**Kick-off: medium left myoelectric hand**

Our clinics need a powered left hand for adults with a below-elbow amputation who work with their hands. We will build a myoelectric prosthetic hand, medium size, on a flexion wrist with a quick coupling. Volume is 200 a year.

**Use.** Power grip, tip pinch, key grip and pointing. Fingers must settle separately on uneven objects. The index finger must work a touch screen. A grip must hold without drawing current. A bystander must be able to push the thumb sideways without breaking it.

**Targets**
- Length from coupling end to middle fingertip, hand open: 260 mm at most. Palm width: 90 mm at most.
- Mass with wrist and coupling: 800 g at most.
- Static load along the forearm, wrist straight, on a 20 mm handle in the closed fingers: 90 kg on the hand, 48 kg on one finger.
- Pinch between index and thumb: 11 N.
- Fingers close in 1 s unloaded; the thumb moves from key grip to opposition in 2 s.
- Wrist bends at least 35° each way, set by the other hand, and locks in three or more positions.
- Life: one million grips.
- A clinic can exchange a finger with hand tools.

**Interfaces.** The arm socket takes the 36.5 mm quick wrist disconnect with its four-pole coaxial plug; the hand side can be bought, and has two M4 threads 23.2 mm apart. The arm supplies 7.4 V, 5 A at most, and two electrode signals. The hand is worn under our closed glove, which keeps out dust and splashes.

**Cost.** Parts and assembly: €6,000 at most per hand. Tooling: €40,000 at most in total. Processes and suppliers are open.

The designer's answer:

**What a carried load does to a knuckle**

A 20 mm handle in closed fingers lies about 21 mm ahead of the knuckle pivots. One finger with 48 kg (471 N) therefore puts 471 × 0.021 = 9.9 Nm on its knuckle. Pinching needs only about 1.25 Nm. The drive is small, but whatever holds it still must be eight times stronger.

**A motor in every digit**

One large motor with a differential would let the fingers settle separately, but pointing would need a brake on each finger. I give each digit its own motor, and the thumb a second one for its swing: six in all.

Motors in the palm could pull the knuckles by cord. On a drum of 7.5 mm radius the static load would be 9.9 / 0.0075 = 1,320 N, more than the 1,200 N that a loop of 0.7 mm braid bears. The motors go into the fingers, where a gear can hold the knuckle.

**Folding the drive to fit a finger**

The long fingers have 45 mm from knuckle to middle joint. The gearmotor is 10 mm across and 36.5 mm long. With a worm on its shaft beside the pivot, the worm's end would stand 13.6 mm up the finger and the motor would end at 50 mm, past the joint.

So the worm lies across the finger, 11 mm below the pivot, and a pair of mitre gears turns the drive through 90°. The motor now starts 3 mm below the pivot and ends at 33.5 mm. The little finger has only 35.5 mm, so it gets a shorter, weaker motor.

The worm walks round a 25-tooth wheel fixed in the knuckle block. With the 32:1 gearhead the ratio is 800:1. At 15,000 rpm the knuckle turns at 15,000 × 6 / 800 = 112°/s, so 90° takes 0.8 s. The current limit gives 5.4 mNm, hence 5.4 × 800 × 0.27 = 1.17 Nm at an estimated 27% efficiency. Two sintered bushes carry the driving gear's side load and thrust, so the gearhead gives torque only.

**Holding without current**

The worm's lead angle is 4.9°. Its thread alone locks down to a friction of tan 4.9° × cos 20° = 0.08, which a polished, greased worm may undercut. A grip therefore also presses the worm's 4.8 mm shank against a bronze flange. That drag brings the limit to about 0.055, so I leave out a brake unless the vibration test shows that the grip creeps.

The wheel is phosphor bronze, the worm hardened 420 stainless. I thicken the bronze teeth by 0.25 mm and thin the steel thread, because bronze is the weaker side. The 1,320 N still gives an estimated 270 MPa at the tooth roots and 1,200 MPa on the flanks.

**A fingertip that follows on a cord**

The middle joint needs no motor. An endless cord starts at a pin in the fixed wheel, runs up the finger and ends in the tip's fork, so the tip bends 1.09 times as far as the knuckle. A rigid bar would also do this, but would pass every knock on the nail into the gears. The cord goes slack instead, and a spring straightens the joint. The thumb's middle joint is pinned.

**A thumb that swings and gives way**

The swing motor lies in the base with a transfer box, a planetary gearhead and the digits' worm, 1,600:1 in all. That gives about 55°/s, and 95° in 1.7 s. It needs to move only the thumb; at the current limit it gives about 1 Nm.

This worm can't be driven backwards, so a push on a rigid thumb would go straight into its teeth. The swing wheel therefore sits on a 15° cone under 500 N from two disc springs. At a friction of 0.14 it slips at 0.14 × 500 × 0.0046 / sin 15° = 1.25 Nm, above the motor's torque. Because the clutch can slip, two Hall sensors read the thumb's carrier itself.

**The path from handle to socket**

Milling platform, frame and knuckle bar as one piece would take a billet of about 76 × 44 × 75 mm, 0.7 kg of aluminium, and would leave no way in for the thumb's carrier, which drops onto its spigot from above. Three 7075 pieces cost less metal and can be assembled around it.

The 883 N hand load acts 32 mm ahead of the frame's wall. An M3 screw 11.6 mm ahead of that wall ties the bar to a deep rib: 883 × 32 / 11.6 = 2.4 kN, or 480 MPa. A screw of class 12.9 yields at more than twice that.

**A wrist locked by teeth**

With the wrist straight, the load lies 13.5 mm ahead of its axle, which makes 12 Nm. A friction ball of 25 mm radius would need 12 / (0.15 × 0.025) = 3.2 kN of clamping. A sliding bar with two teeth does it instead: it enters notches in two rims of the rocker, 20° apart from −40° to +40°. Each tooth takes about 385 N. A torsion spring brings the unlocked wrist back to straight.

**What 200 a year and the tooling limit allow**

Moulds go only where they pay: the mitre gears, 2,000 a year, are metal injection moulded, and three moulds make the TPU fingertips. Shells and knuckle covers are printed in nylon powder, without tools. One worm, bush and cap serve all six drives, and one bracket all five digits, which makes useful batches on ordinary lathes and mills.

The finger housings are milled from titanium grade 2. Beside the lead groove their wall is only about 0.8 mm. Titanium bends there before it cracks, and steel would weigh 75% more. Motors, coupling, dowels, disc springs and the steel-backed top bush are bought.

**Leads and current**

Each digit motor's two leads run down a groove in the housing, are gripped on both sides of the knuckle and cross it close to the pivot. The arm's wires pass the wrist in a pocket beside the rocker. Digits have no encoders; the controller stops them on motor current. Four long motors at 1.15 A and the short one at 0.4 A would take 5.0 A, and the electronics up to 0.15 A more. While all five digits run, the controller must therefore limit the thumb to 0.95 A, which would leave it 0.97 Nm; the model still allows it 1.15 A. The swing motor rests while the thumb bends.

**Assembly and exchange of a finger**

Each digit is built complete. The swing drive goes onto the platform, then the thumb, frame and rocker, then the wrist, bar, board and fingers. The shells close last. To change a finger, take off the back shell (two screws), pull one plug and undo one M3 screw; the finger's tenon lifts out.

**Check against the brief**

- Length: met, 232.5 mm of 260. Palm width: met, 80.5 mm of 90.
- Mass: met by estimate. The specified mass is 658 g; adding up the pieces gives about 700 g of the 800 allowed, still to be weighed.
- 90 kg and 48 kg: to be tested. The wheel's flanks are the weak spot and may take a lasting mark: hard phosphor bronze begins to yield there at about 1.7 × 500 = 850 MPa, against 1,200. They need a stronger bronze, one that yields at 1,200 / 1.7 = 710 MPa or more, and the bought coupling needs its maker's rating. The handle must rest on the first links, near the knuckles: at the pad the cord holds only about 1,200 × 4 / 39 = 120 N. Both loads are for a straight wrist: locked 40° forward, 90 kg would lie about 78 mm ahead of the axle and put 69 Nm on the lock, which isn't sized for it. People will lift with a bent wrist, or with a thick handle at the pads, and either could drop the load. The wearer's instructions therefore allow the full load only along the forearm, with the wrist straight and the handle near the knuckles. Otherwise they allow 10 kg on the hand and 5 kg on one finger, and with the handle at the pads 5 kg in all. With the wrist bent either way or the load pulling across the forearm, the handle lies 107 mm from the axle, and the lock's 12 Nm hold 12 / 0.107 = 112 N, or 11 kg. At the pads, 5 kg is 49 N of the cord's 120 N. The open fingertips lie about 196 mm from the axle, where 5 kg across the forearm put 49 × 0.196 = 9.6 Nm on the lock, but 10 kg would put 19 Nm on it. All these limits must be proven by test, and agreed by our clinics, before release.
- Pinch: missed by a little. With the index bent 18° to meet the thumb, its tip moves as on a lever of 77 + 1.09 × 34 = 114 mm, so 1.17 Nm gives 10.3 N. The open index is worst: its lever of 83 + 1.09 × 37 = 123 mm leaves 9.5 N. The spring takes another 0.1 N. The motor gives this for a moment, then the worm holds it. The little finger is weaker. Before release the index drive must give at least 11.1 / 9.5 = 1.17 times the torque, and still close the finger within 1 s. A 37.5:1 gearhead alone would take 0.94 s at idle speed, which leaves too little for drag. More current alone falls short, as the motor stalls at 7.4 / 5.6 = 1.32 A, 1.15 times its limit. Motor, gearhead and current limit have to be chosen together. The 27% efficiency is an estimate, so the 11 N must be measured at the fingertip. The model still has the 1.17 Nm index drive.
- Holding without current: to be tested under vibration.
- Speed: to be tested. The motors' idle speed gives 0.8 s and 1.7 s, which leaves some margin for drag.
- Wrist: met, 40° each way for the 35° asked, and five positions for three.
- Separate fingers, the four grips: met by the six drives. Thumb pushed aside: slip torque to be set and tested.
- Touch screen: to be tested. The index tip's conductive paint should reach the chassis through screws, fork, spring and housing, but anodising on the way may insulate it; the contact faces must then be left bare. The closed glove also covers the tip, so it must conduct there. Whether it does is still to be asked.
- One million grips: to be tested. I keep the return spring weak for its life, so 9 Nmm / 39 mm = 0.2 N on the nail folds a straight tip.
- Finger exchange: met, with hand tools.
- Arm interface: met by the bought coupling, 36.5 mm across, with M4 threads 23.2 mm apart and four poles for power and the two electrode signals.
- Supply: missed in the model. If all five digits stall at once, they and the electronics may take 4 × 1.15 + 0.4 + 0.15 = 5.15 A. The thumb's lower limit would make it 4.95 A, but the limits' tolerance and the stronger index drive must fit under 5 A too.
- Dust and splashes: met only with the glove on, as there are no seals. Its fit over this hand is still to be tried.
- Cost: not costed. Shared drive parts, printed shells and few moulds serve it, but quotes must be held against €6,000 a hand and €40,000 of tooling before release.

One more trade-off: 0.09 mm of play in the worm mesh lets an open fingertip move about 1.5 mm.



design.py (build123d, millimetres) builds the pieces and their assembly, and ends with product, the parts list, where each made piece names the folder of its shop programs. Part 1 of 3:

FILE: design.py
"""Myoelectric hand prosthesis: medium, left, six motors, on a flexion wrist with a quick coupling.

z runs from the coupling to the fingertips, x toward the little finger, and the palm faces -y.
Each digit carries its gearmotor. Mitre gears turn a worm, which walks round a wheel fixed in the knuckle block.
"""
import functools
from math import acos, cos, degrees, dist, pi, radians, sin, sqrt, tan
from typing import NamedTuple

from build123d import *


ADD, CUT, KEEP = Mode.ADD, Mode.SUBTRACT, Mode.INTERSECT
RIGHT, LEFT, BACK, FRONT, UP, DOWN = (1, 0, 0), (-1, 0, 0), (0, 1, 0), (0, -1, 0), (0, 0, 1), (0, 0, -1)
FAR = 150

# ---- Threads, fits and screw heads
PITCH = {1.6: 0.35, 2: 0.4, 2.5: 0.45, 3: 0.5, 4: 0.7, 6: 0.5, 9: 0.5}
CLEAR = {1.6: 1.8, 2: 2.2, 2.5: 2.9, 3: 3.4, 4: 4.3}
HEAD_ROOM = {2.5: 5.2, 3: 6.2, 4: 7.4}
PRESS, SLIP, RUN, BOND, HARD_COAT, LEAD_IN = 0.02, 0.02, 0.04, 0.05, 0.03, 0.3
CAP_HEAD = {1.6: (3, 1.5), 2: (3.8, 1.5), 2.5: (4.5, 2), 3: (5.5, 2.5), 4: (7, 3)}  # ISO 4762: across, key
BUTTON_HEAD = {2: (3.5, 1.1, 1.75), 2.5: (4.7, 1.4, 2.4), 3: (5.7, 1.65, 2.8)}  # ISO 7380: across, high, over the lobes of its T6, T8 or T10 socket
SUNK_HEAD = {1.6: (3, 0.9), 2: (4.48, 1.3), 3: (6.72, 2)}  # ISO 14581 and ISO 10642: across, key
PIN_D, FINE_PIN_D = 1.5, 1

# ---- Quick coupling, to the pattern of the Ottobock quick wrist disconnect
COUPLING_D, COUPLING_H, CAGE_H, CORE_D = 36.5, 18.6, 8, 26
BALLS, BALL_D, BALL_Z, BALL_RING_R = 20, 3.2, 5, 17.2
COUPLING_SCREWS, COUPLING_THREAD = [(0, -11.6), (0, 11.6)], 8

# ---- Flexion wrist
WRIST_Z, WRIST_TILT, WRIST_FOOT, WRIST_FLAT, WRIST_FLOOR = 37, 40, 18, 23.5, 22
WRIST_BARREL = [(26.2, WRIST_FOOT), (27, 30), (25.2, 47.4)]
RIDGE_R, ROOF_SLOPE, ROOF_BLEND, FOOT_BEVEL = 10.2, 43, 1, 0.6
STOP_LAND = 3  # the sloping face at each end of the housing's slot, on which the rocker stops
BASE_Z, DISC_T, DISC_SIZE = 50, 2.5, (52, 42)
ROCKER_W, ROCKER_D, ROCKER_SKIRT, ROCKER_PLAY = 19, 24, 5.6, 0.1
RIM_R, RIM_W, NOTCHES, NOTCH_W, NOTCH_R = 16.5, 3.8, 5, 2.3, 14
AXLE_D, AXLE_L, AXLE_X, PLUG_D, PLUG_HEAD, PLUG_X = 5, 28, -15.5, 6, (8, 0.9), 25.5
LOCK_W, LOCK_H, LOCK_SPINE, LOCK_ENDS, LOCK_PLAY, LOCK_TRAVEL, LOCK_WINDOW, DISH_D = 7, 3.7, 1.7, (-27.7, 26), 0.08, 4.2, (12.5, 24, 4.2), 12
TOOTH_W, TOOTH_NOSE, BUTTRESS_L = 2.2, 0.8, 2.5
PLUNGER_X, PLUNGER_D, PLUNGER_L, PLUNGER_BALL, PLUNGER_STROKE, PLUNGER_WAY, DIMPLE_D = -19.5, 4, 9, 2.5, 0.8, (4.5, 31), 2.4
TORSION_WIRE = (2.4, 1.4, 0.2)  # flat wire, wound on edge: depth, width, corner
TORSION_R, TORSION_TURNS, TORSION_PITCH, TORSION_LEG, TORSION_PRELOAD = 9, 6.5, 1.45, 10.2, 36
TORSION_ROOM, LEG_ROOM_D, LEG_ROOM_TOP, LEDGE_Z, LEDGE_BEVEL, ARBOR = 10.5, 2.65, 6, 28.4, 0.5, (5.1, 15, 11.2)  # the arbor's bore, outside and length
WIRE_ROOM, WIRE_ROOM_FLOOR = (12.7, 23.2, -7.5, 12), 27.5
WIRE_HOLE_D, WIRE_IN, WIRE_OUT = 4.5, (14.3, 6.3), (21, 3)
DISC_SCREWS = [(-15, 13), (17, 12), (19.5, -10.5), (2, -16.2)]
CABLE_BUSH, CABLE_BUSH_FLANGE = (3, 5, 8), (7, 1)  # bore, outside, length

# ---- Knuckle block; origin on the pivot
PIVOT_Y, PIVOT_H, PIVOT_D, LUG_R = 7.5, 22.5, 3, 3
BLOCK_W, BLOCK_FRONT, BLOCK_BACK, BLOCK_R, BLOCK_TOP, BLOCK_WALL_Y = 14.5, -11, 5, 5, 2.5, -1.2
BLOCK_SLOPE, BLOCK_SHOULDER_R = [(BLOCK_FRONT, -8.5), (-5.7, BLOCK_TOP)], 2
CAVITY_W, CAVITY_FRONT, CAVITY_Z, CHEEKS_W, WHEEL_SLOT_Z = 11.4, -8, (-19.5, -6.5), 7.6, -8.8
TENON, TENON_PLAY, TENON_Y, TENON_R, TENON_L, THUMB_TENON_L, DIGIT_SCREW_DROP, DIGIT_SCREW_SINK = 8, 0.08, -3, 2.6, 8.2, 2.5, 5, 1.5
LOCK_SCREW_R, LOCK_SCREW_ANGLE, LOCK_SCREW_X, LOCK_HOLE_D, LOCK_HEAD_D = 6.3, 216, 4.8, 2.55, 4.7

# ---- Worm gearing, 25:1; the bronze teeth are thickened at the cost of the hardened thread, in whose middle the worm has its origin
MODULE, TEETH, WORM_PD, BACKLASH, THICKENED, THINNED, ROOT_ROUND, PRESSURE_ANGLE = 0.6, 25, 7, 0.06, 0.25, 0.28, 0.12, 20
LEAD, CENTRES, LEAD_ANGLE = pi * MODULE, (MODULE * TEETH + WORM_PD) / 2, 4.9
WORM_ADDENDUM, WHEEL_ADDENDUM, TIP_ROOM = 0.66, 0.7, 0.12  # long teeth, of which two are always in mesh
WORM_OD, GORGE_R, HOB_R = WORM_PD + 2 * WORM_ADDENDUM, WORM_PD / 2 - WHEEL_ADDENDUM, WORM_PD / 2 + 1.25 * MODULE
WORM_ROOT = 2 * (GORGE_R - TIP_ROOM)
WHEEL_W, DRUM_TOP, DRUM_R = 4, 6.6, 2.5
CROWN = [(5.7, 4.5, 3), (1.5, DRUM_TOP, 6), (-3.2, DRUM_TOP, DRUM_R), (-3.2, 2.3, 1.1), (-5.3, 2.3), (-7.4, -1.9)]
WHEEL_OD, WHEEL_FACE, GASH_RISE, WHEEL_SECTOR, SHOULDER_R, SHOULDER_ANGLE = 16.5, 5.6, 0.6, (-93.6, 21.6), 3, -37
ANCHOR, TENDON_GROOVE_W, BIGHT_R = (5.8, 33), 1.5, 1.55  # radius and angle of the tendon's pin in the wheel, and the room round it
ANCHOR_WAY_D, ANCHOR_WAY_BENT = 1.7, 40  # the bracket's holes, by which that pin is pushed out with the knuckle bent so far
WORM_L, WORM_NECK_D, WORM_NECK, WORM_SHANK_D, JOURNAL_D, WORM_TAIL, STUB_D, STUB, STUB_FLAT = 8.6, 5, -6.25, 4.8, 3, -8.9, 2, (11, 13.6), 0.75
CAP_D, CAP_SEAT, CAP_HOLE_D, CAP_HOLE_DEPTH, CAP_HOLE_R = 9, (-9.3, -6.3), 1.2, 1.5, 2.9
BUSH_D, BUSH_SEAT, BUSH_FLANGE = 4.6, (8.4, 10.8), (7, 0.6)

# ---- Mitre gears and gearmotor; the gear's origin is its cone's apex
MITRE_MODULE, MITRE_TEETH, MITRE_TOE, MITRE_BACK, MITRE_NOSE, MITRE_HUB_D = 0.5, 16, 0.7, 5, 2.4, 3.8
MOTOR_D, MOTOR_Y, MOTOR_FACE, MOTOR_L, SHORT_MOTOR_L, GEARHEAD_L, TAB_L = 10, 16, -3, 36.5, 29.5, 12.8, 2.5
MOTOR_PLAY, MOTOR_END_PLAY, MOTOR_PILOT, MOTOR_STUD_X, MOTOR_THREAD, MOTOR_STUD_L = 0.1, 0.8, (3.5, 0.8), 3.7, 2.4, 4
CUSHION = (7, 1)  # bore and cord of the O-ring that holds the gearmotor down in its cup
SHAFT_END_D, NECK_BUSH, NECK_BUSH_FLANGE, END_BUSH, SHAFT_PLAY = 1.5, (4, 2), (5, 0.5), (3, 2), 0.02  # outside and length
BRIDGE_Z, BRIDGE_Y, MITRE_ROOM_W, MITRE_ROOM_END, STUD_HOLE = (-10.7, -8.9), (13.9, 19), 9.4, 12.4, (1.65, 1.8)

# ---- Gear bracket, cover and finger housing; origin on the pivot, z along the finger
BRACKET_W, LUG_GAP, WORM_ROOM_W, WORM_ROOM_TOP, LIMB_TOP, PLATE_Z = 11, 7.8, 8.6, -8.6, -8.2, (2.5, 3.7)
COLLAR_W, COLLAR_Y, COLLAR_Z, COLLAR_R, COLLAR_BEVEL = 16, (5.5, 23.5), (8.2, 9.7), 2.5, 0.6
POSTS, POST_D, POST_PLAY, POST_H = [(-5, 9), (5, 9)], 4, 0.1, 5
CUP_W, CUP_FRONT, CUP_FLOOR, CUP_RELIEF = 12.4, 7.2, -5.5, (14.4, -1.2)
COLLAR_SCREW_Z, COLLAR_HOLE_D, COLLAR_PAD, COLLAR_SLIT, COLLAR_SLIT_DEPTH = 6.2, 2.05, (4.2, 0.3), (6.6, 7.6), 2.9
COLLAR_TABS, COLLAR_TAB = (10.1, 12.8), (1.5, 0.7)
COVER_WALL, COVER_BEND, COVER_EDGE, COVER_SCREW = 1, (9.5, -3.8), 5, (9.55, -3.4)
LONG, RING, SHORT, JOINT_Y = 45, 42.5, 35.5, 15
TUBE_ROOT, TUBE_TOP = (13.4, 15.2), (12.6, 14.4)
GROOVE_D, TENDON_Y, LEAD_GROOVE, LEAD_AT, LEAD_HOLE = 3.2, 10.3, (3.95, 13.25), (4.7, 12.75), (4.9, 12.9)
TENDON_SLOT_W, GUIDE_PIN, GUIDE_HOLE_D, GUIDE_ROOM_TOP, TENDON_D = 4.5, (8, 7.5), 1.6, 9, 0.7
GUIDE_D, GUIDE_L, GUIDE_BEVEL, GUIDE_ROOM_FRONT = 2.6, 4.3, 0.2, 6.3
TENDON_ROOM = (4.2, 9.8, 0)  # in the bracket: width, back, floor

# ---- Middle joint and fingertip; origin on the joint
JOINT_D, TONGUE_W, FORK_PLAY, FORK_R, FORK_W, FORK_BOSS_D, THROAT = 2.5, 9.2, 0.15, 6.2, 15, 6.2, 5.6
TONGUE = [(7.6, -9), (7, 2.6, 5), (4.2, THROAT), (0.6, THROAT, 0.8), (-0.9, 2.55, 1.6), (-2.7, 1.1, 2.2), (-2.7, -1, 2.2), (-1, -2.7, 1.6), (-2, -6.1, 1.6), (-10, -6.1), (-10, -9)]
ROLLER, ROLLER_D, ROLLER_WAIST, ROLLER_HOLLOW_R, ROLLER_BORE, ROLLER_L, EAR_R, EARS_W = (-6.5, -7.8), 3, 2.4, 5, 1.1, 4.2, 1.7, 8
TENDON_PIN, SPRING_PIN, SPRING_SLOT_W, SPRING_SLOT_Z = (-2.8, 2.6), (2.6, 4.3), 3.6, -5.5
LIP_Y, LIP_R, LIP_FRONT, LIP_FRONT_R = -3, 1.3, -4.7, 1  # the throat's lip: its back, in the stem, and its front
FORK_HOLES = [(JOINT_D + RUN + HARD_COAT, (0, 0)), (PIN_D + BOND, TENDON_PIN), (PIN_D + BOND, SPRING_PIN)]
STEM_AT, STEM_LEAN, STEM_W, STEM_Y, STEM_R, STEM_L, STEM_PIN = (1, 8), 12, 7, (-3.8, 2.8), 1.2, 19, (1, 17.5)
STEM_NOSE = [(STEM_Y[1], 18.2), (2, STEM_L), (-2.8, STEM_L), (STEM_Y[0], 14)]
STEM_BODY_W, STEM_BODY_Y, STEM_BODY_R, STEM_BODY_L = 8.6, (-4.3, 1.4), 2, 11.8
SPRING_ROOM, CHANNEL_SLOPE, TENDON_POCKET = (-0.95, 3.75), 1, (3.6, -1.45, 9.6)  # in the stem: front and back; degrees; width, floor and top
ADJUSTER_Z, ADJUSTER_W, ADJUSTER_L, ADJUSTER_Y = 1, 3.5, 7.6, (-4.5, -2.9, -1.5)  # its front, the bollard's foot, its back
BOLLARD, ADJUSTER_NUT_L, ADJUSTER_SCREW_Y = (2, 2.4), 3.6, -2.7
TIP_SCREWS, TIP_SCREW_X, TIP_THREAD = [(-0.7, 4), (-0.7, 9)], 5.8, 3.3
FORK_ROWS = [(-6.5, 12.6, -6.5, 6.3, 3), (-1.5, 14.3, -6.7, 7, 3), (3.5, 14.3, -6.2, 7, 3.4)]  # z, width, front, back, corner
TIP_ROOT = (13, 11.2, 4.8)  # width, depth, corner
TIP_ROWS = [(0.5, -0.3, 12.2, 10.8, 4.7), (1, -1, 11.4, 11, 4.9)]  # share of the length, lean, width, depth, corner
TIP_L, SHORT_TIP_L, TIP_BEND, PAD_Y, PAD_REACH, PAD_SIZE, PAD_SLANT = 20.5, 17, 20, -0.5, 12.4, (10.4, 8), 38
THUMB_ROWS = [(9, 0, 12.6, 11.2, 4.6), (17, 0.6, 12, 10.4, 4.2), (24, 2, 11.6, 8.4, 3.6), (29, 3.9, 11, 5.4, 2.4), (31, 5, 9, 2.8, 1.3)]  # z, lean, width, depth, corner
THUMB_NAIL = [(8, 14), (4.3, 18, 2), (5.6, 33), (8, 33)]
COIL_D, COIL_WIRE, COIL_TURNS, COIL_FREE, COIL_TENSION = 3.2, 0.45, 36, 20.7, 1.4  # the last is wound into the coils, in N

# ---- Thumb swing; origin in the middle of its wheel
SWING_AT, SWING_LEAN, SWING_RANGE = (-16, -9.3, 9.5), 10, 95
THUMB_PIVOT, THUMB_DROOP = (-15.5, 0, 30), 8
SPIGOT_D, SPIGOT_Z, SPIGOT_JOURNAL_D, FOOT_Z = 5, (-8.7, 7.2), 4, (2.8, 7.4)
CONE_D, CONE_ANGLE, CLUTCH_THREAD, CLUTCH_NUT, CLUTCH_NUT_HOLE_R = 8, 15, 6, (12.5, 1.9), 4.5
DISC_SPRING = (6.2, 12, 0.6, 0.72)  # bore, outside, thickness, fitted height
SWING_BUSH_D, SWING_BUSH_Z, SWING_BUSH_FLANGE, WHEEL_ROOM_D, WHEEL_ROOM_Z, CLUTCH_ROOM_D = 6, (-8.9, -6), (8, 0.5), 17.4, -2.7, 13.2
ARM_Z, FLANGE_Z, TOP_PIN_D, TOP_PIN_HEAD = (44.6, 48), (48.8, 52.3), 4, (6, 1.5)
TOP_BUSH, TOP_BUSH_FLANGE, TOP_PIN_SCREW_L = (5.5, 4), (9, 0.75), 5  # ISO 3547 flanged bush: outside and length
CRANK_W, UPRIGHT_T, WINGS_W, WINGS_GAP = 9.4, 4.5, 21, 17.6
CRANK = [(-6.8, FOOT_Z[0], 1.5), (4.6, FOOT_Z[0]), (4.6, 11.8, 3), (12.5, 25, 2), (9.25, ARM_Z[1], 2), (-5, ARM_Z[1]), (-5, ARM_Z[0]), (5.17, ARM_Z[0], 1.6),
         (7.8, 25.9), (2.4, 15), (0.6, FOOT_Z[1], 1.6), (-6.8, FOOT_Z[1], 1.5)]
WING = [(0.2, -27), (0.2, -1, 4), (16.8, -1, 4), (16.8, -15.5, 2), (7.5, -23.5, 2), (7.5, -27)]
WING_HOLES, WING_HOLE_D = [(3.9, -18.8), (3.9, -11.8), (3.9, -4.8), (11, -13), (11, -5.3)], 4.8
CLAMP_SCREW, CLAMP_SEAT, CLAMP_SLIT, MAGNET_Y, MAGNET_SIZE = (-4.5, 5.1), -3.4, 0.8, -8.4, (4, 2)
SIDE_MAGNET, SIDE_MAGNET_SIZE = (BLOCK_W / 2, MAGNET_Y, -PIVOT_H - UPRIGHT_T / 2), (3, 4)
STOP_R, STOP_PIN, STOP_SEAT, STOP_SLOT_W = 6.3, (3, 6), 3.1, 3.6
FAIRING_TOP, FAIRING_HORN, FAIRING_BACK, FAIRING_SCREW, FAIRING_HOLE = 5.5, 20.5, -4.9, (-5, -15.5), (2.4, 4.5, 3)
SLEEVE_D, SLEEVE_Z, SLEEVE_SCREWS = 6, (11.05, 16.4), (12.45, 15)
SWING_FACE, SWING_MOTOR_L, SWING_RISE, TRANSFER_T, SWING_FOOT, GEARHEAD_SEAT_L = 17.5, 24, 11.5, 4, (16.3, -6.9), 8

# ---- Platform and shells; origin in the middle of the hand's base
PLATFORM_T, LOBE_R, LOBE_X, LOBE_Y, LOBE_NOTCH, ARCH_R, MOTOR_ROOM = 7, 11.5, -1.2, 8.3, 2, 6.2, (11.6, 1.8)
SHELL_WALL, SHELL_GAP, CUFF_H = 1.3, 0.3, 10
CUFF = (-27.5, 27.5, -21, 21, 20, 20)  # left, right, front, back, front corners, back corners
PALM_ROWS = [(24, -29, 31.6, -16.5, 24.6, 18.5, 19), (38, -31, 36.4, -11.3, 28.2, 16, 17.5), (52, -33.4, 41.2, -6, 31.2, 13.5, 15.5),
             (66, -35.6, 44, -2.4, 33, 11, 12.5), (80, -36.2, 44.3, -2, 33.6, 9, 9.6), (94, -36.2, 44.3, -2, 33.5, 8, 9.6), (108, -36.2, 44.3, -2, 32, 8, 9.6)]
PALM_EDGE = [(-0.7, -1), (-0.7, 33, 8), (3.3, 42, 8)]
SEAM = [(0, -1), (0, CUFF_H), (8, 54.3), (6, 80)]  # y and z of the seam under the little finger
SCALLOP_H, RIB_FRONT = 9, 4.5
THUMB_CORNER, LITTLE_CORNER = (8.6, -4, 10), (5.5, 2, 7)  # the back shell's top corners: y, height over the pivot, radius; the first clears the thumb in a key grip
PALM_RIBS = [(6, 60.5, 68), (25.5, 57, 63)]  # x and the heights between which they rest on the knuckle bar
SWITCH_AT, SWITCH_TURN, SWITCH_BEZEL, SWITCH_BODY, SWITCH_TRAVEL = (18, -16, 12.3), 32, (13.5, 8, 1), (9, 5, 4), 3

# ---- Frame and boards; they lean with the swing axis
WALL_Y, FRAME_FOOT = (18, 21), (34, 25.5, 7)
FRAME_OUTLINE = [(-17, -6), (17, -6), (17, 9, 3), (30, 46, 3), (30, 61, 3), (-12, 68.5, 3), (-20, 68.5, 3), (-20, 56, 3), (-27, 53, 2), (-27, 35, 3), (-17, 9, 3)]
FRAME_WINDOWS = [[(-14.5, 14.5, 2.5), (-1, 14.5, 2.5), (-1, 35, 2.5), (-20.5, 35, 2.5)], [(6.2, 14.5, 2.5), (15, 14.5, 2.5), (25.5, 44.5, 2.5), (10.4, 44.5, 2.5), (6.2, 37, 2.5)]]
RIB_X, RIB_Y, LEG_W, LEG_Y, LEG_TOP, ARCH_TOP = 2.6, 4.2, 6, (-3.5, 3), 23.5, 17.3
RIB = [(-0.4, ARCH_TOP), (5.6, ARCH_TOP), (5.6, 37, 6), (9.5, 44), (9.5, 56), (1, 56), (1, FLANGE_Z[1], 2.6), (-3.4, FLANGE_Z[1]), (-3.4, FLANGE_Z[0]),
       (1, FLANGE_Z[0], 2.6), (1, 28.5), (-0.4, LEG_TOP)]
TIE_SCREW, TIE_SEAT, TIE_HEAD_D, TIE_THREAD = (6, 7.2), 66.3, 5.8, 7
FLANGE = [(-25, -4.5, 1), (-5, -4.5, 1), (-5, RIB_Y, 2.6), (RIB_X, RIB_Y), (RIB_X, WALL_Y[1]), (-25, WALL_Y[1])]
FRAME_SCREWS, PALM_SCREW_Z, PALM_BOSS_T = [(-8, 12.3), (10, 12.3), (RIB_X, -9.3)], 20.3, 2.2
FRAME_THREAD, PALM_THREAD, BOARD_THREAD = 6, 7, 5.3
BACK_SCREWS, BACK_BOSS_T = [(RIB_X, 11), (-7.5, 60)], 3
BAR_SCREWS, BAR_LUG_W, MOUNT_H, MOUNT_ROUND, WEB_FRONT, WEB_FEET = [(-15.5, 62.8), (6, 60.5), (25.5, 55.2)], 7, 10, 1.2, 3.5, (65, 60.5, 57)
BOARD_Y, BOARD_T, BOARD_SCREWS = 22.5, 1, [(-22.5, 31.5), (RIB_X, 27), (25, 47.5)]
BOARD_OUTLINE = [(-17, 15.5, 1), (19, 15.5, 1), (33, 44, 1), (33, 52, 1), (-26, 52, 1), (-26, 33, 1), (-24.6, 29.5, 1)]
FINGER_SOCKETS, SOCKETS_Z, SOLDER_ROOM = (-22, -2, 18, 30), 47.2, (4.5, 0.8)  # the frame is spot-faced under their pins
SOCKETS = {"wrist": (16, 35.25), "switch": (9.6, 33), "swing": (9.6, 24), "thumb": (-4.2, 30), "sensor": (-11.1, 19.2)}  # through the frame's windows
SENSOR_AT, SENSOR_SIZE, SENSOR_T, SENSOR_SCREWS, SENSOR_SOCKET = (-14.5, 43), (24, 10.5), 0.8, [(-9.5, -2.5), (9.5, -2.5)], (3.4, -1.9)

# ---- Motor leads: the cleats that grip them, and their free lengths
BRACKET_HOLD, BLOCK_HOLD = (6.2, 7, 0.4), (6, 3.8, -18.1)
CLEAT_SLOT, CLEAT_L, CLEAT_WALL, CLEAT_H = 1.45, 2.4, 0.85, 2.8
LEAD_LENGTHS = {"index": (37, 33), "middle": (37, 36), "ring": (37, 30), "little": (29, 27), "thumb": (37, 44), "pivot": 30}

# ---- Ranges and the pose
OPEN_LEAN, KNUCKLE_RANGE, TENDON_RATIO, SIDE_PINCH = 15, 90, 1.09, 3
INDEX_BENT, THUMB_BENT, SWUNG, SWING_WORM_TURN = 18, 48, 89, 15
HAND_LOAD, FINGER_LOAD, HANDLE_REACH = 883, 471, 21

HAND = Pos(0, 0, BASE_Z)
SWING = Pos(SWING_AT) * Rot(-SWING_LEAN, 0, 0)
FRAME = Pos(-SWING_AT[0], 0, 0) * SWING
THUMB_SEAT = Pos(THUMB_PIVOT) * Rot(0, -THUMB_DROOP, 0) * Plane((0, 0, 0), BACK, LEFT).location
STEM = Pos(0, *STEM_AT) * Rot(STEM_LEAN, 0, 0)
CHANNEL = STEM * Pos(0, SPRING_ROOM[0]) * Rot(-CHANNEL_SLOPE, 0, 0)
SWITCH = Pos(SWITCH_AT) * Rot(0, 0, SWITCH_TURN) * Rot(90, 0, 0)
CARRIER = HAND * SWING * Rot(0, 0, SWUNG)
_, SWING_WORM_Y, SWING_WORM_Z = (SWING * Pos(0, CENTRES, 0)).position
SEATS = [(-26.7, 72), (-4.2, 74.5), (16.3, 69.5), (34.7, 64.5)]  # x and height of the index, middle, ring and little finger


# ======== Sketches and features that the pieces share

def spot(place, *point):
    """A point of that place, in the frame round it."""
    return tuple((place * Pos(*point)).position)


def way(place, direction):
    return tuple((place * Pos(direction)).position - place.position)


def polar(r, angle):
    return r * cos(radians(angle)), r * sin(radians(angle))


def outline(*corners):
    """A closed sketch through the corners; a third number rounds its corner."""
    with BuildSketch() as sketch:
        Polygon(*[c[:2] for c in corners], align=None)
        for u, v, r in (c for c in corners if len(c) == 3 and c[2]):
            fillet(sketch.vertices().sort_by_distance((u, v, 0))[0], r)
    return sketch.sketch


def patch(u0, u1, v0, v1, low=0, high=None):
    """A rectangle whose lower and upper corners are rounded."""
    high = low if high is None else high
    return outline((u0, v0, low), (u1, v0, low), (u1, v1, high), (u0, v1, high))


def strip(width, v0, v1, low=0, high=None):
    return patch(-width / 2, width / 2, v0, v1, low, high)


def disc(d, at=(0, 0)):
    with BuildSketch() as sketch:
        with Locations(at):
            Circle(d / 2)
    return sketch.sketch


def tongue(width, square, round_end, corner=0):
    """A strip along v with one square end and one half round."""
    centre = round_end + width / 2 * (1 if round_end < square else -1)
    with BuildSketch() as sketch:
        add(outline((-width / 2, square, corner), (width / 2, square, corner), (width / 2, centre), (-width / 2, centre)))
        add(disc(width, (0, centre)))
        add(strip(2 * width, *sorted((square, 2 * round_end - centre))), mode=KEEP)
    return sketch.sketch


def along_x(sketch, x0, x1, mode=ADD, at=Pos()):
    """Extrudes a sketch drawn in y and z."""
    extrude(at * Plane.YZ.offset(x0).location * sketch, x1 - x0, dir=way(at, RIGHT), mode=mode)


def along_y(sketch, y0, y1, mode=ADD, at=Pos()):
    """Extrudes a sketch drawn in x and z."""
    extrude(at * Plane.XZ.offset(-y0).location * sketch, y1 - y0, dir=way(at, BACK), mode=mode)


def along_z(sketch, z0, z1, mode=ADD, at=Pos()):
    extrude(at * Pos(0, 0, z0) * sketch, z1 - z0, dir=way(at, UP), mode=mode)


def across(sketch, width, mode=ADD, at=Pos()):
    along_x(sketch, -width / 2, width / 2, mode, at)


def both_sides(sketch, inner, outer, mode=ADD):
    along_x(sketch, inner / 2, outer / 2, mode)
    along_x(sketch, -outer / 2, -inner / 2, mode)


def turned(*corners, mode=ADD, at=Pos()):
    """Revolves an outline of radii and heights about z."""
    revolve(at * Plane.XZ.location * outline(*corners), Axis(at.position, way(at, UP)), mode=mode)


def drilled(mouth, into, d, depth=FAR, at=Pos()):
    along_z(disc(d), 0, depth, CUT, at * Plane(mouth, z_dir=into).location)


def tapped(mouth, into, d, depth, at=Pos()):
    """A blind thread, with its core hole three pitches deeper."""
    drilled(mouth, into, d, depth, at)
    drilled(mouth, into, d - PITCH[d], depth + 3 * PITCH[d], at)


def lead_in(mouth, into, d, at=Pos()):
    turned((0, 0), (d / 2 + LEAD_IN, 0), (d / 2 - LEAD_IN, 2 * LEAD_IN), (0, 2 * LEAD_IN), mode=CUT, at=at * Plane(mouth, z_dir=into).location)


def countersunk(mouth, into, d, depth, at=Pos()):
    head, hole = SUNK_HEAD[d][0] / 2, CLEAR[d] / 2
    turned((0, 0), (head, 0), (hole, head - hole), (hole, depth), (0, depth), mode=CUT, at=at * Plane(mouth, z_dir=into).location)


def half_tooth(module, teeth, r, thickened=0.0):
    """Half the angle that an involute tooth fills at that radius, in degrees."""
    pitch_r = module * teeth / 2
    involute = lambda a: tan(a) - a
    angle = radians(PRESSURE_ANGLE)
    return degrees((pi * module / 2 + thickened - BACKLASH) / (2 * pitch_r) + involute(angle) - involute(acos(min(1, pitch_r * cos(angle) / r))))


def toothed(teeth, flank, root=None):
    """A gear's outline; flank gives radius and half angle at its foot, its middle and its tip. With root, the gaps are rounded down to that radius."""
    with BuildSketch() as sketch:
        with BuildLine():
            for k in range(teeth):
                middle = 360 * k / teeth
                rising, falling = ([polar(r, middle + side * half) for r, half in flank] for side in (-1, 1))
                ThreePointArc(*rising)
                Line(rising[-1], falling[-1])
                ThreePointArc(*falling[::-1])
                next_foot = polar(flank[0][0], middle + 360 / teeth - flank[0][1])
                if root:
                    ThreePointArc(falling[0], polar(root, middle + 180 / teeth), next_foot)
                else:
                    Line(falling[0], next_foot)
        make_face()
    return sketch.sketch


# ======== Wrist

SLOT_END = (ROCKER_D / 2 * cos(radians(ROOF_SLOPE)) + RIDGE_R * sin(radians(WRIST_TILT))) / cos(radians(ROOF_SLOPE - WRIST_TILT))
RIMS_GAP, LEGS_SPAN, LOCK_Z = ROCKER_W - 2 * RIM_W, 2 * TORSION_R + TORSION_WIRE[0], COUPLING_H + LOCK_PLAY / 2
RIM_SLOTS = [(x - ROCKER_PLAY, x + RIM_W + ROCKER_PLAY) for x in (-ROCKER_W / 2, RIMS_GAP / 2)]
LEG_ROOMS = [(x * TORSION_TURNS * TORSION_PITCH / 2, y * TORSION_R) for x in (-1, 1) for y in (-1, 1)]


def make_wrist_housing():
    """A barrel with a ridged roof. The rocker stops flat on a land at either end of its slot, and two ledges hold the spring's legs at neutral."""
    slope, foot_r = radians(ROOF_SLOPE), WRIST_BARREL[0][0] - FOOT_BEVEL
    apex = WRIST_Z + RIDGE_R / cos(slope)
    eave = apex - WRIST_FLAT * tan(slope)
    ledge = [(LEGS_SPAN / 2, WRIST_FLOOR), (LEGS_SPAN / 2, LEDGE_Z - LEDGE_BEVEL), (LEGS_SPAN / 2 + LEDGE_BEVEL, LEDGE_Z)]
    lip, (drop, run) = apex - SLOT_END * tan(slope), polar(STOP_LAND, WRIST_TILT)
    land = [(SLOT_END - run, LEDGE_Z), (SLOT_END - run, lip - drop), (SLOT_END + run, lip + drop), (SLOT_END + run, FAR)]
    with BuildPart() as housing:
        with BuildSketch(Plane.YZ):
            with BuildLine():
                ThreePointArc(*WRIST_BARREL)
                Polyline(WRIST_BARREL[2], (0, WRIST_BARREL[2][1]), (0, WRIST_FOOT), WRIST_BARREL[0])
            make_face()
        revolve(axis=Axis.Z)
        across(outline((-WRIST_FLAT, 0), (WRIST_FLAT, 0), (WRIST_FLAT, eave, 1.5), (0, apex, RIDGE_R), (-WRIST_FLAT, eave, 1.5)), FAR, KEEP)
        sides = housing.faces().sort_by(Axis.X)
        fillet((sides[0].edges() + sides[-1].edges()).filter_by_position(Axis.Z, WRIST_FOOT + 1, FAR), ROOF_BLEND)
        turned((0, WRIST_FOOT), (foot_r, WRIST_FOOT), (foot_r + FAR, WRIST_FOOT + FAR), (0, WRIST_FOOT + FAR), mode=KEEP)
        drilled((0, 0, COUPLING_H), DOWN, COUPLING_D + 0.2)
        lead_in((0, 0, WRIST_FOOT), UP, COUPLING_D + 0.2)
        across(outline(*land, *((-y, z) for y, z in land[::-1])), ROCKER_W + 2 * ROCKER_PLAY, CUT)
        across(outline(*ledge, *((-y, z) for y, z in ledge[::-1])), RIMS_GAP, CUT)
        for x0, x1 in RIM_SLOTS:
            along_z(patch(x0, x1, -SLOT_END, SLOT_END, 1.6), 0, LEDGE_Z, CUT)
            along_z(patch(x0, x1, -RIM_R - 1.3, RIM_R + 1.3, 1.6), LEDGE_Z, FAR, CUT)  # they run out in the roof as corner reliefs
        along_z(patch(*WIRE_ROOM, 3), WIRE_ROOM_FLOOR, FAR, CUT)
        drilled((*WIRE_IN, 0), UP, WIRE_HOLE_D)
        drilled((AXLE_X - 1, 0, WRIST_Z), RIGHT, AXLE_D - PRESS)
        drilled((AXLE_X - 2.3, 0, WRIST_Z), RIGHT, AXLE_D - 0.2)
        drilled((WIRE_ROOM[1] - 1, 0, WRIST_Z), RIGHT, PLUG_D)
        drilled((PLUG_X, 0, WRIST_Z), RIGHT, PLUG_HEAD[0])
        lead_in((WIRE_ROOM[0], 0, WRIST_Z), LEFT, AXLE_D)
        across(strip(LOCK_W + LOCK_PLAY, 0, COUPLING_H + LOCK_H + LOCK_PLAY), FAR, CUT)
        drilled((LOCK_ENDS[0] + LOCK_TRAVEL, 0, LOCK_Z + LOCK_H / 2), LEFT, DISH_D)  # a dish, in which a fingertip follows the slide
        drilled((PLUNGER_X, 0, LOCK_Z), UP, PLUNGER_D)
        drilled((PLUNGER_X, 0, PLUNGER_WAY[1]), UP, PLUNGER_WAY[0])
        for point in COUPLING_SCREWS:
            drilled((*point, 0), UP, CLEAR[4])
            drilled((*point, WRIST_FLOOR), UP, HEAD_ROOM[4])
    return housing.part


def make_wrist_rocker():
    """Origin on the axle. Each of its two rims has five notches for the lock; the spring is wound up in the room between them."""
    top = BASE_Z - WRIST_Z
    with BuildPart() as rocker:
        with BuildSketch(Plane.XY.offset(top - DISC_T)):
            SlotOverall(*DISC_SIZE)
        extrude(amount=DISC_T)
        across(strip(ROCKER_D, -ROCKER_SKIRT, top - DISC_T), ROCKER_W)
        with BuildSketch(mode=Mode.PRIVATE) as rim:
            Circle(RIM_R)
            add(strip(ROCKER_D, -FAR, 0), mode=KEEP)
            with PolarLocations(RIM_R, NOTCHES, -90 - WRIST_TILT, 2 * WRIST_TILT, endpoint=True):
                RectangleRounded(2 * (RIM_R - NOTCH_R), NOTCH_W, 0.8, mode=CUT)
        both_sides(rim.sketch, RIMS_GAP, ROCKER_W)
        along_z(strip(RIMS_GAP, -TORSION_ROOM, TORSION_ROOM, 3.2), -FAR, TORSION_ROOM, CUT)
        for point in LEG_ROOMS:
            drilled((*point, LEG_ROOM_TOP), DOWN, LEG_ROOM_D)
        across(disc(AXLE_D + RUN), FAR, CUT)
        lead_in((ROCKER_W / 2, 0, 0), LEFT, AXLE_D)
        for point in DISC_SCREWS:
            countersunk((*point, top - DISC_T), UP, 3, DISC_T)
        drilled((*WIRE_OUT, 0), UP, CABLE_BUSH[1])
        drilled((*FAIRING_SCREW, 0), UP, FAIRING_HOLE[1])  # the driver's way to the fairing's screw, with the wrist bent back
    return rocker.part


def make_lock_slide(stock=0.0):
    """A flat bar, which can't turn in its channel. A pointed tooth stands in a notch of each rim, with a full section behind it;
    pushed across, the gaps ahead of the teeth let the rims pass. stock is what its four long faces keep for grinding."""
    half, (window_from, window_to, window_w) = TOOTH_W / 2, LOCK_WINDOW
    with BuildPart() as slide:
        along_z(patch(*LOCK_ENDS, -LOCK_W / 2 - stock, LOCK_W / 2 + stock, 1), -stock, LOCK_H + stock)
        for x in (-ROCKER_W / 2, RIMS_GAP / 2):
            along_z(patch(x - LOCK_TRAVEL, x + RIM_W, -LOCK_W, LOCK_W), LOCK_SPINE, FAR, CUT)
            flank = [(x, TOOTH_NOSE - half), (x + TOOTH_NOSE, -half), (x + RIM_W, -half)]
            along_z(outline(*flank, *((u, -v) for u, v in flank[::-1])), LOCK_SPINE, LOCK_H + stock)
            for side in (-1, 1):
                drilled((x + RIM_W, side * (half + 0.8), LOCK_SPINE), UP, 1.6)
        along_z(patch(BUTTRESS_L - RIMS_GAP / 2, RIMS_GAP / 2, -LOCK_W, LOCK_W), LOCK_SPINE, FAR, CUT)
        along_z(patch(window_from, window_to, -window_w / 2, window_w / 2, 2), -FAR, FAR, CUT)
        for x in (PLUNGER_X, PLUNGER_X - LOCK_TRAVEL):
            turned((0, stock), (0, -DIMPLE_D / 2), (DIMPLE_D / 2 + stock, stock), mode=CUT, at=Pos(x, 0, LOCK_H))
    return slide.part


def make_centring_spring():
    """Coils about z. Both legs press outward on rocker and housing alike, so that it holds neutral with 0.5 Nm and is wound up either way.
    Its inner fibre bears 420 MPa at neutral, and 890 MPa under the 1.06 Nm at either stop."""
    half, depth = TORSION_TURNS * TORSION_PITCH / 2, TORSION_WIRE[0]
    with BuildPart() as spring:
        revolve(Plane.XZ.location * Pos(TORSION_R, 0) * oval(depth, 2 * half + TORSION_WIRE[1], TORSION_WIRE[2]), Axis.Z)
        for side in (-1, 1):
            along_y(Pos(side * TORSION_R, -side * half) * oval(*(size - SLIP for size in TORSION_WIRE)), -TORSION_LEG, 0)
    return spring.part


def make_spring_arbor():
    bore, d, length = ARBOR
    with BuildPart() as arbor:
        along_z(disc(d), -length / 2, length / 2)
        drilled((0, 0, length), DOWN, bore)
        lead_in((0, 0, length / 2), DOWN, bore)
    return arbor.part


# ======== Chassis

def cuff(inset=0.0, row=CUFF):
    left, right, front, back, front_r, back_r = row
    return patch(left + inset, right - inset, front + inset, back - inset, front_r - inset, back_r - inset)


def lobe(inset=0.0, back=LOBE_Y):
    """The corner of the base under the thumb, which no shell covers."""
    with BuildSketch() as sketch:
        add(cuff(inset, (*CUFF[:4], LOBE_R, CUFF[5])))
        add(patch(-FAR, LOBE_X, -FAR, back), mode=KEEP)
    return sketch.sketch


def make_platform():
    """One arch holds the swing's worm. A second, reamed in line with the worm's bush, centres and aims the gearhead, whose foot then takes only its torque."""
    worm = lambda z: (SWING_AT[0] + z, SWING_WORM_Y, SWING_WORM_Z)
    (room_w, room_floor), arch = MOTOR_ROOM, Pos(SWING_WORM_Y, 0) * tongue(2 * ARCH_R, 0, SWING_WORM_Z + ARCH_R)
    with BuildPart() as platform:
        along_x(arch, CUFF[0], worm(BUSH_SEAT[1])[0])
        along_z(lobe(), 0, FAR, KEEP)
        along_z(lobe(), 0, PLATFORM_T)
        along_z(patch(LOBE_X - LOBE_NOTCH, FAR, -FAR, CUFF[2] + SHELL_WALL + SHELL_GAP, 0.8), PLATFORM_T - LOBE_NOTCH, FAR, CUT)
        along_z(cuff(SHELL_WALL + SHELL_GAP), 0, PLATFORM_T)
        for start, end in ((BUSH_SEAT[1], SWING_FACE), (SWING_FACE + GEARHEAD_SEAT_L, FAR)):
            along_z(patch(worm(start)[0], worm(end)[0], SWING_WORM_Y - room_w / 2, SWING_WORM_Y + room_w / 2, 1.6), room_floor, FAR, CUT)
        along_x(arch, worm(SWING_FACE)[0], worm(SWING_FACE + GEARHEAD_SEAT_L)[0])
        drilled(worm(SWING_FACE - 1), RIGHT, MOTOR_D + SLIP)
        lead_in(worm(SWING_FACE + GEARHEAD_SEAT_L), LEFT, MOTOR_D)
        drilled(worm(SWING_FACE + GEARHEAD_SEAT_L), RIGHT, MOTOR_D + 2 * LEAD_IN)
        drilled(worm(BUSH_SEAT[1]), LEFT, BUSH_D)
        drilled(worm(BUSH_SEAT[0]), LEFT, CAP_D - PITCH[CAP_D])
        drilled(worm(CAP_SEAT[1] + 1), LEFT, CAP_D)
        drilled((0, 0, WHEEL_ROOM_Z), UP, WHEEL_ROOM_D, at=SWING)
        drilled((0, 0, SWING_BUSH_Z[1]), UP, CLUTCH_ROOM_D, at=SWING)
        drilled((0, 0, 0), DOWN, SWING_BUSH_D, at=SWING)
        lead_in((0, 0, SWING_BUSH_Z[1]), DOWN, SWING_BUSH_D, SWING)
        drilled((*WIRE_OUT, 0), UP, CABLE_BUSH[1])
        drilled((*WIRE_OUT, 0), UP, *CABLE_BUSH_FLANGE)
        for point in FRAME_SCREWS:
            countersunk((*point, 0), UP, 3, PLATFORM_T)
        for point in DISC_SCREWS:
            drilled((*point, 0), UP, 3)
        drilled((*SWING_FOOT, 0), UP, 2)
        drilled((*FAIRING_SCREW, 0), UP, FAIRING_HOLE[0])
        drilled((*FAIRING_SCREW, 0), UP, *FAIRING_HOLE[1:])
    return platform.part


def make_frame():
    """A windowed wall, and the flange with the thumb's upper pivot and the slot that ends its swing.
    The rib is tied to the knuckle bar, and takes a carried load's moment down past the swing motor to the front leg."""
    front, back = WALL_Y
    level, lean = FRAME.inverse(), radians(SWING_LEAN)
    seat_end = SWING_AT[1] + front / cos(lean) + (WEB_FEET[1] - SWING_AT[2]) * tan(lean)
    spare = degrees((STOP_SLOT_W - STOP_PIN[0]) / 2 / STOP_R)
    with BuildSketch() as slot:
        with BuildLine() as swing_arc:
            CenterArc((SWING_AT[0], 0), STOP_R, spare, SWING_RANGE - 2 * spare)
        SlotArc(swing_arc.wire(), STOP_SLOT_W)
    with BuildPart() as frame:
        along_y(outline(*FRAME_OUTLINE), front, back)
        for window in FRAME_WINDOWS:
            along_y(outline(*window), front, back, CUT)
        along_y(strip(FRAME_FOOT[0], -6, FRAME_FOOT[2]), back, FRAME_FOOT[1])
        along_x(outline((LEG_Y[0], -6), (LEG_Y[1], -6), (LEG_Y[1], ARCH_TOP, 4), (front, ARCH_TOP), (front, LEG_TOP), (LEG_Y[0], LEG_TOP)), RIB_X - LEG_W / 2, RIB_X + LEG_W / 2)
        along_y(outline(*RIB), RIB_Y, front)
        across(outline(*(spot(level, 0, y, WEB_FEET[1])[1:] for y in (0, seat_end)), (front, FAR)), FAR, CUT)
        along_z(outline(*FLANGE), *FLANGE_Z)
        along_z(disc(FAR), -FAR, PLATFORM_T, CUT, level)
        for point in BOARD_SCREWS:
            along_y(disc(4.4, point), front, BOARD_Y)
            tapped((point[0], BOARD_Y, point[1]), FRONT, 2, BOARD_THREAD)
        for x in FINGER_SOCKETS:
            drilled((x, back, SOCKETS_Z), FRONT, *SOLDER_ROOM)
        for point in FRAME_SCREWS:
            tapped((*point, PLATFORM_T), UP, 3, FRAME_THREAD, level)
        tapped((*TIE_SCREW, WEB_FEET[1]), DOWN, 3, TIE_THREAD, level)
        tapped((RIB_X, LEG_Y[0], PALM_SCREW_Z), BACK, 3, PALM_THREAD)
        for x, z in BACK_SCREWS:
            drilled((x, back, z), FRONT, 2.5, back - front)
        for x, z in BAR_SCREWS:
            drilled((x, back, z), FRONT, CLEAR[3], back - front)
        for x, z in SENSOR_SCREWS:
            drilled((SENSOR_AT[0] + x, back, SENSOR_AT[1] + z), FRONT, 1.6, back - front)
        drilled((SWING_AT[0], 0, FLANGE_Z[0]), UP, TOP_PIN_D)
        lead_in((SWING_AT[0], 0, FLANGE_Z[1]), DOWN, TOP_PIN_D)
        drilled((SWING_AT[0], 0, sum(FLANGE_Z) / 2), LEFT, 2)
        drilled((SWING_AT[0] + STOP_R, 0, sum(FLANGE_Z) / 2), FRONT, 2)  # its set screw trims the swing's end for the key grip
        along_z(slot.sketch, *FLANGE_Z, CUT)
    return frame.part


def block_section():
    return strip(BLOCK_W, BLOCK_FRONT, BLOCK_BACK, BLOCK_R, 0)


def tenon(play=0.0):
    return strip(TENON - play, TENON_Y - (TENON - play) / 2, TENON_Y + (TENON - play) / 2, TENON_R)


def make_knuckle_bar():
    """Four sockets for the fingers' tenons, on a web whose lugs lie against the frame."""
    with BuildPart() as mount:
        along_z(block_section(), -MOUNT_H, 0)
        fillet(mount.faces().sort_by(Axis.Z)[0].edges().sort_by(Axis.Y)[:-1], MOUNT_ROUND)
    with BuildPart() as bar:
        for (x0, h0), (x1, h1), foot, (x, _) in zip(SEATS, SEATS[1:], WEB_FEET, BAR_SCREWS):
            along_z(patch(x0, x1, WEB_FRONT, PIVOT_Y + BLOCK_BACK), foot, min(h0, h1))
            along_z(patch(x - BAR_LUG_W / 2, x + BAR_LUG_W / 2, WEB_FRONT, 25), foot, min(h0, h1))
        for x, h in SEATS:
            seat = Pos(x, PIVOT_Y, h)
            add(seat * mount.part)
            along_z(tenon(), -TENON_L - 0.3, 0, CUT, seat)
            extrude(seat * Pos(0, 0, -LEAD_IN) * tenon(), LEAD_IN, dir=UP, taper=-45, mode=CUT)
            drilled((0, TENON_Y, -DIGIT_SCREW_DROP), FRONT, CLEAR[3], at=seat)
            drilled((0, BLOCK_FRONT + DIGIT_SCREW_SINK, -DIGIT_SCREW_DROP), FRONT, HEAD_ROOM[3], at=seat)
        for (x, h), side in ((SEATS[0], -1), (SEATS[-1], 1)):
            edge = x + side * BLOCK_W / 2
            along_y(outline((edge, h - MOUNT_H), (edge - side * 2.2, h - MOUNT_H), (edge, h - MOUNT_H + 6)), -FAR, FAR, CUT)
        along_y(disc(4 * FAR), WALL_Y[0], FAR, CUT, FRAME)
        for x, z in BAR_SCREWS:
            tapped((x, WALL_Y[0], z), FRONT, 3, FRAME_THREAD, FRAME)
        drilled((*TIE_SCREW, 0), UP, CLEAR[3])
        drilled((*TIE_SCREW, TIE_SEAT), UP, TIE_HEAD_D)
    return bar.part


# ======== Thumb swing

def make_thumb_carrier():
    """Origin on the thumb's pivot. A crank between two pivots, with a pierced wing on each side of the thumb.
    Its slit foot is clamped fast on the spigot."""
    axis, seat, back = THUMB_SEAT.inverse(), -PIVOT_H, -PIVOT_H - UPRIGHT_T
    with BuildPart() as carrier:
        along_y(outline(*CRANK), -CRANK_W / 2, CRANK_W / 2, at=axis)
        with BuildSketch(mode=Mode.PRIVATE) as corners:
            add(patch(-10, 0, -10, 10))
            Circle(CRANK_W / 2, mode=CUT)
        along_z(corners.sketch, ARM_Z[0] - 1, FAR, CUT, axis)
        across(patch(BLOCK_FRONT, WING[-1][0], back, seat), BLOCK_W)
        across(patch(WING[0][0], WING[-1][0], back, seat), WINGS_W)
        both_sides(outline(*WING), WINGS_GAP, WINGS_W)
        across(patch(BLOCK_FRONT - 0.3, WING[-1][0], seat, 0), WINGS_GAP, CUT)
        along_y(outline((-WINGS_W / 2 + 2, back), (WINGS_W / 2 - 2, back), (WINGS_W / 2 + 38, back + 40), (-WINGS_W / 2 - 38, back + 40)), -FAR, FAR, KEEP)
        for point in WING_HOLES:
            for side in (-1, 1):
                drilled((side * WINGS_GAP / 2, *point), (side, 0, 0), WING_HOLE_D)
                lead_in((side * WINGS_W / 2, *point), (-side, 0, 0), WING_HOLE_D)
        along_z(tenon(), seat - THUMB_TENON_L - 0.1, seat, CUT)
        drilled((0, TENON_Y, seat), DOWN, CLEAR[3])
        drilled((0, MAGNET_Y, back), UP, MAGNET_SIZE[0] + 0.1, MAGNET_SIZE[1])
        drilled(SIDE_MAGNET, LEFT, SIDE_MAGNET_SIZE[0] + 0.1, SIDE_MAGNET_SIZE[1])
        drilled((0, 0, FOOT_Z[1] + 0.4), DOWN, SPIGOT_D, at=axis)
        drilled((0, 0, ARM_Z[0]), UP, TOP_BUSH[0] - PRESS, at=axis)
        lead_in((0, 0, ARM_Z[1]), DOWN, TOP_BUSH[0], axis)
        drilled((STOP_R, 0, ARM_Z[1]), DOWN, STOP_PIN[0] - PRESS, STOP_SEAT + 0.5, axis)
        lead_in((0, 0, FOOT_Z[0]), UP, SPIGOT_D, axis)
        along_y(patch(-10, -1, 0, FOOT_Z[1] + 0.4), -CLAMP_SLIT / 2, CLAMP_SLIT / 2, CUT, axis)
        x, z = CLAMP_SCREW
        drilled((x, 0, z), BACK, 2, at=axis)
        drilled((x, 0, z), FRONT, CLEAR[2], at=axis)
        along_y(patch(-10, x + 2.1, 0, FOOT_Z[1] + 1), -FAR, CLAMP_SEAT, CUT, axis)
    return carrier.part


def cone(z):
    """The radius and height of the clutch's cone."""
    return CONE_D / 2 + (z + WHEEL_W / 2) * tan(radians(CONE_ANGLE)), z

SPIGOT_SHOULDER, CONE_END, CLUTCH_NUT_Z = SWING_BUSH_Z[1] + SWING_BUSH_FLANGE[1], 0.3 - WHEEL_W / 2, -WHEEL_W / 2 - 2 * DISC_SPRING[3]
SPIGOT = [(SPIGOT_JOURNAL_D / 2 - LEAD_IN, SPIGOT_Z[0]), ((SPIGOT_JOURNAL_D - RUN) / 2, SPIGOT_Z[0] + LEAD_IN), ((SPIGOT_JOURNAL_D - RUN) / 2, SPIGOT_SHOULDER),
          (CLUTCH_THREAD / 2 - 0.2, SPIGOT_SHOULDER), (CLUTCH_THREAD / 2, SPIGOT_SHOULDER + 0.2), (CLUTCH_THREAD / 2, CONE_END), cone(CONE_END), cone(FOOT_Z[0] - 0.4),
          (cone(FOOT_Z[0] - 0.4)[0], FOOT_Z[0]), (SPIGOT_D / 2, FOOT_Z[0]), (SPIGOT_D / 2, SPIGOT_Z[1] - 0.3), (SPIGOT_D / 2 - 0.3, SPIGOT_Z[1])]
TOP_PIN = [(TOP_PIN_D / 2 - LEAD_IN, ARM_Z[0]), ((TOP_PIN_D - SLIP) / 2, ARM_Z[0] + LEAD_IN), ((TOP_PIN_D - SLIP) / 2, FLANGE_Z[1]),
           (TOP_PIN_HEAD[0] / 2, FLANGE_Z[1]), (TOP_PIN_HEAD[0] / 2, FLANGE_Z[1] + TOP_PIN_HEAD[1])]


def make_spigot():
    with BuildPart() as spigot:
        turned((0, SPIGOT[0][1]), *SPIGOT, (0, SPIGOT[-1][1]))
    return spigot.part


def make_clutch_nut():
    """Through two disc springs it presses the greased bronze wheel onto the spigot's cone with 500 N. It is set to a slip torque of 1.25 Nm."""
    d, thick = CLUTCH_NUT
    with BuildPart() as nut:
        along_z(disc(d), -thick, 0)
        drilled((0, 0, 0), DOWN, CLUTCH_THREAD)
        for x in (-CLUTCH_NUT_HOLE_R, CLUTCH_NUT_HOLE_R):
            drilled((x, 0, 0), DOWN, CAP_HOLE_D)
    return nut.part


def make_top_pin():
    with BuildPart() as pin:
        turned((0, TOP_PIN[0][1]), *TOP_PIN, (0, TOP_PIN[-1][1]))
    return pin.part


def bush_profile(d, length, flange_d, flange_t):
    """A flanged bush that is pressed in; the flange lies under z = 0."""
    r = (d + 0.03) / 2
    return [(r - 0.2, length), (r, length - 0.4), (r, 0), (flange_d / 2, 0), (flange_d / 2, -flange_t)]


WORM_BUSH = bush_profile(BUSH_D, BUSH_SEAT[1] - BUSH_SEAT[0] - 0.1, *BUSH_FLANGE)
SWING_BUSH = bush_profile(SWING_BUSH_D, SWING_BUSH_Z[1] - SWING_BUSH_Z[0], *SWING_BUSH_FLANGE)


def make_swing_bush():
    with BuildPart() as bush:
        turned((SPIGOT_JOURNAL_D / 2, SWING_BUSH[0][1]), *SWING_BUSH, (SPIGOT_JOURNAL_D / 2, SWING_BUSH[-1][1]))
    return bush.part


def make_sleeve():
    """Couples the swing gearhead to its worm, with a set screw on each flat."""
    with BuildPart() as sleeve:
        along_z(disc(SLEEVE_D), *SLEEVE_Z)
        drilled((0, 0, 0), UP, STUB_D + SLIP)
        for z in SLEEVE_SCREWS:
            drilled((0, 0, z), RIGHT, 1.6)
    return sleeve.part


# ======== Gearing

LOCK_SCREW, ANCHOR_WAY = polar(LOCK_SCREW_R, LOCK_SCREW_ANGLE), polar(ANCHOR[0], ANCHOR[1] - OPEN_LEAN - ANCHOR_WAY_BENT)


def hob_rise(z):
    """How much higher the gaps lie at that distance from the wheel's middle plane; they run out in straight gashes."""
    return min(HOB_R - sqrt(HOB_R ** 2 - z ** 2), GASH_RISE)


def throated_wheel(face):
    """The gaps have round roots and curve round the worm, so that it bears on a line across each tooth."""
    pitch_r, top, half = MODULE * TEETH / 2, WHEEL_OD / 2, face / 2
    sections = []
    for z in (face * k / 6 for k in range(-3, 4)):
        root, thicker = pitch_r - 1.25 * MODULE + hob_rise(z), THICKENED + 2 * hob_rise(z) * tan(radians(PRESSURE_ANGLE))
        flank = [(r, half_tooth(MODULE, TEETH, r, thicker)) for r in (root + ROOT_ROUND, (root + ROOT_ROUND + top) / 2, top + 0.1)]
        sections.append(Pos(0, 0, z) * Rot(0, 0, degrees(z * tan(radians(LEAD_ANGLE)) / pitch_r)) * toothed(TEETH, flank, root))
    loft(sections)
    turned((0, -half), (top - LEAD_IN, -half), (top, LEAD_IN - half), (top, half - LEAD_IN), (top - LEAD_IN, half), (0, half), mode=KEEP)
    revolve(Plane.XZ.location * disc(2 * GORGE_R, (CENTRES, 0)), Axis.Z, mode=CUT)


def tendon_groove():
    """Its floor passes under the anchor pin, and runs out round the drum."""
    (r, angle), turn = ANCHOR, Rot(0, 0, ANCHOR[1])
    run_out = (r - BIGHT_R - DRUM_TOP * sin(radians(angle))) / cos(radians(angle))
    return outline(spot(turn, r - BIGHT_R, -BIGHT_R)[:2], spot(turn, WHEEL_OD, -BIGHT_R)[:2], (-DRUM_R, WHEEL_OD), (-DRUM_R, DRUM_TOP), (run_out, DRUM_TOP, DRUM_R - 0.1))


def make_knuckle_wheel():
    """Fixed in its block by the rod, by the screw in its notch, and by the shoulders of the wide sector on which the worm walks.
    Its top is bare of teeth: the tendon is pinned in a groove there, and winds onto the drum.
    The finger's static limit puts 1320 N on two teeth: 270 MPa at their roots, and 1200 on their flanks."""
    shoulder = [polar((SHOULDER_R + SLIP) / cos(radians(angle - SHOULDER_ANGLE)), angle) for angle in WHEEL_SECTOR]
    with BuildSketch() as web:
        Circle(WHEEL_OD)
        add(outline(*shoulder[::-1], *(polar(FAR, angle) for angle in WHEEL_SECTOR)), mode=CUT)
    with BuildPart() as wheel:
        throated_wheel(WHEEL_FACE)
        along_z(outline(*CROWN, (-WHEEL_OD, CROWN[-1][1]), (0, WHEEL_OD), *(polar(r, WHEEL_SECTOR[1]) for r in (WHEEL_OD, CENTRES - HOB_R - 0.05))), -WHEEL_FACE, WHEEL_FACE, CUT)
        along_z(web.sketch, WHEEL_W / 2, WHEEL_FACE, CUT)
        along_z(web.sketch, -WHEEL_FACE, -WHEEL_W / 2, CUT)
        along_z(tendon_groove(), -TENDON_GROOVE_W / 2, TENDON_GROOVE_W / 2, CUT)
        along_z(tongue(LOCK_HOLE_D, WHEEL_OD, LOCK_SCREW_R - LOCK_HOLE_D / 2), -WHEEL_W, WHEEL_W, CUT, Rot(0, 0, LOCK_SCREW_ANGLE - 90))
        for d, point in ((PIVOT_D - PRESS, (0, 0)), (PIN_D + BOND, polar(*ANCHOR))):
            drilled((*point, -WHEEL_W), UP, d)
    return wheel.part


def make_swing_wheel():
    with BuildPart() as wheel:
        throated_wheel(WHEEL_W)
        turned((0, -WHEEL_W), cone(-WHEEL_W), cone(WHEEL_W), (0, WHEEL_W), mode=CUT)
    return wheel.part


THRUST_FACE = BUSH_SEAT[0] - BUSH_FLANGE[1]


def worm_profile(stock=0.0):
    """Radii and heights from the tail to the stub; stock is what the journals keep for grinding."""
    journal, neck, half = (JOURNAL_D - RUN) / 2 + stock, WORM_NECK_D / 2, WORM_L / 2
    return [(JOURNAL_D / 2 - 0.3, WORM_TAIL), (journal, WORM_TAIL + 0.3 + stock), (journal, WORM_NECK), (neck, WORM_NECK), (neck, -half), (WORM_OD / 2 - 0.9, -half), (WORM_OD / 2, 0.5 - half),
            (WORM_OD / 2, half - 0.5), (WORM_OD / 2 - 0.9, half), (WORM_SHANK_D / 2, half), (WORM_SHANK_D / 2, THRUST_FACE + stock), (journal, THRUST_FACE + stock), (journal, STUB[0]),
            (STUB_D / 2 + stock, STUB[0]), (STUB_D / 2 + stock, STUB[1] - 0.2 - stock), (STUB_D / 2 - 0.2, STUB[1])]
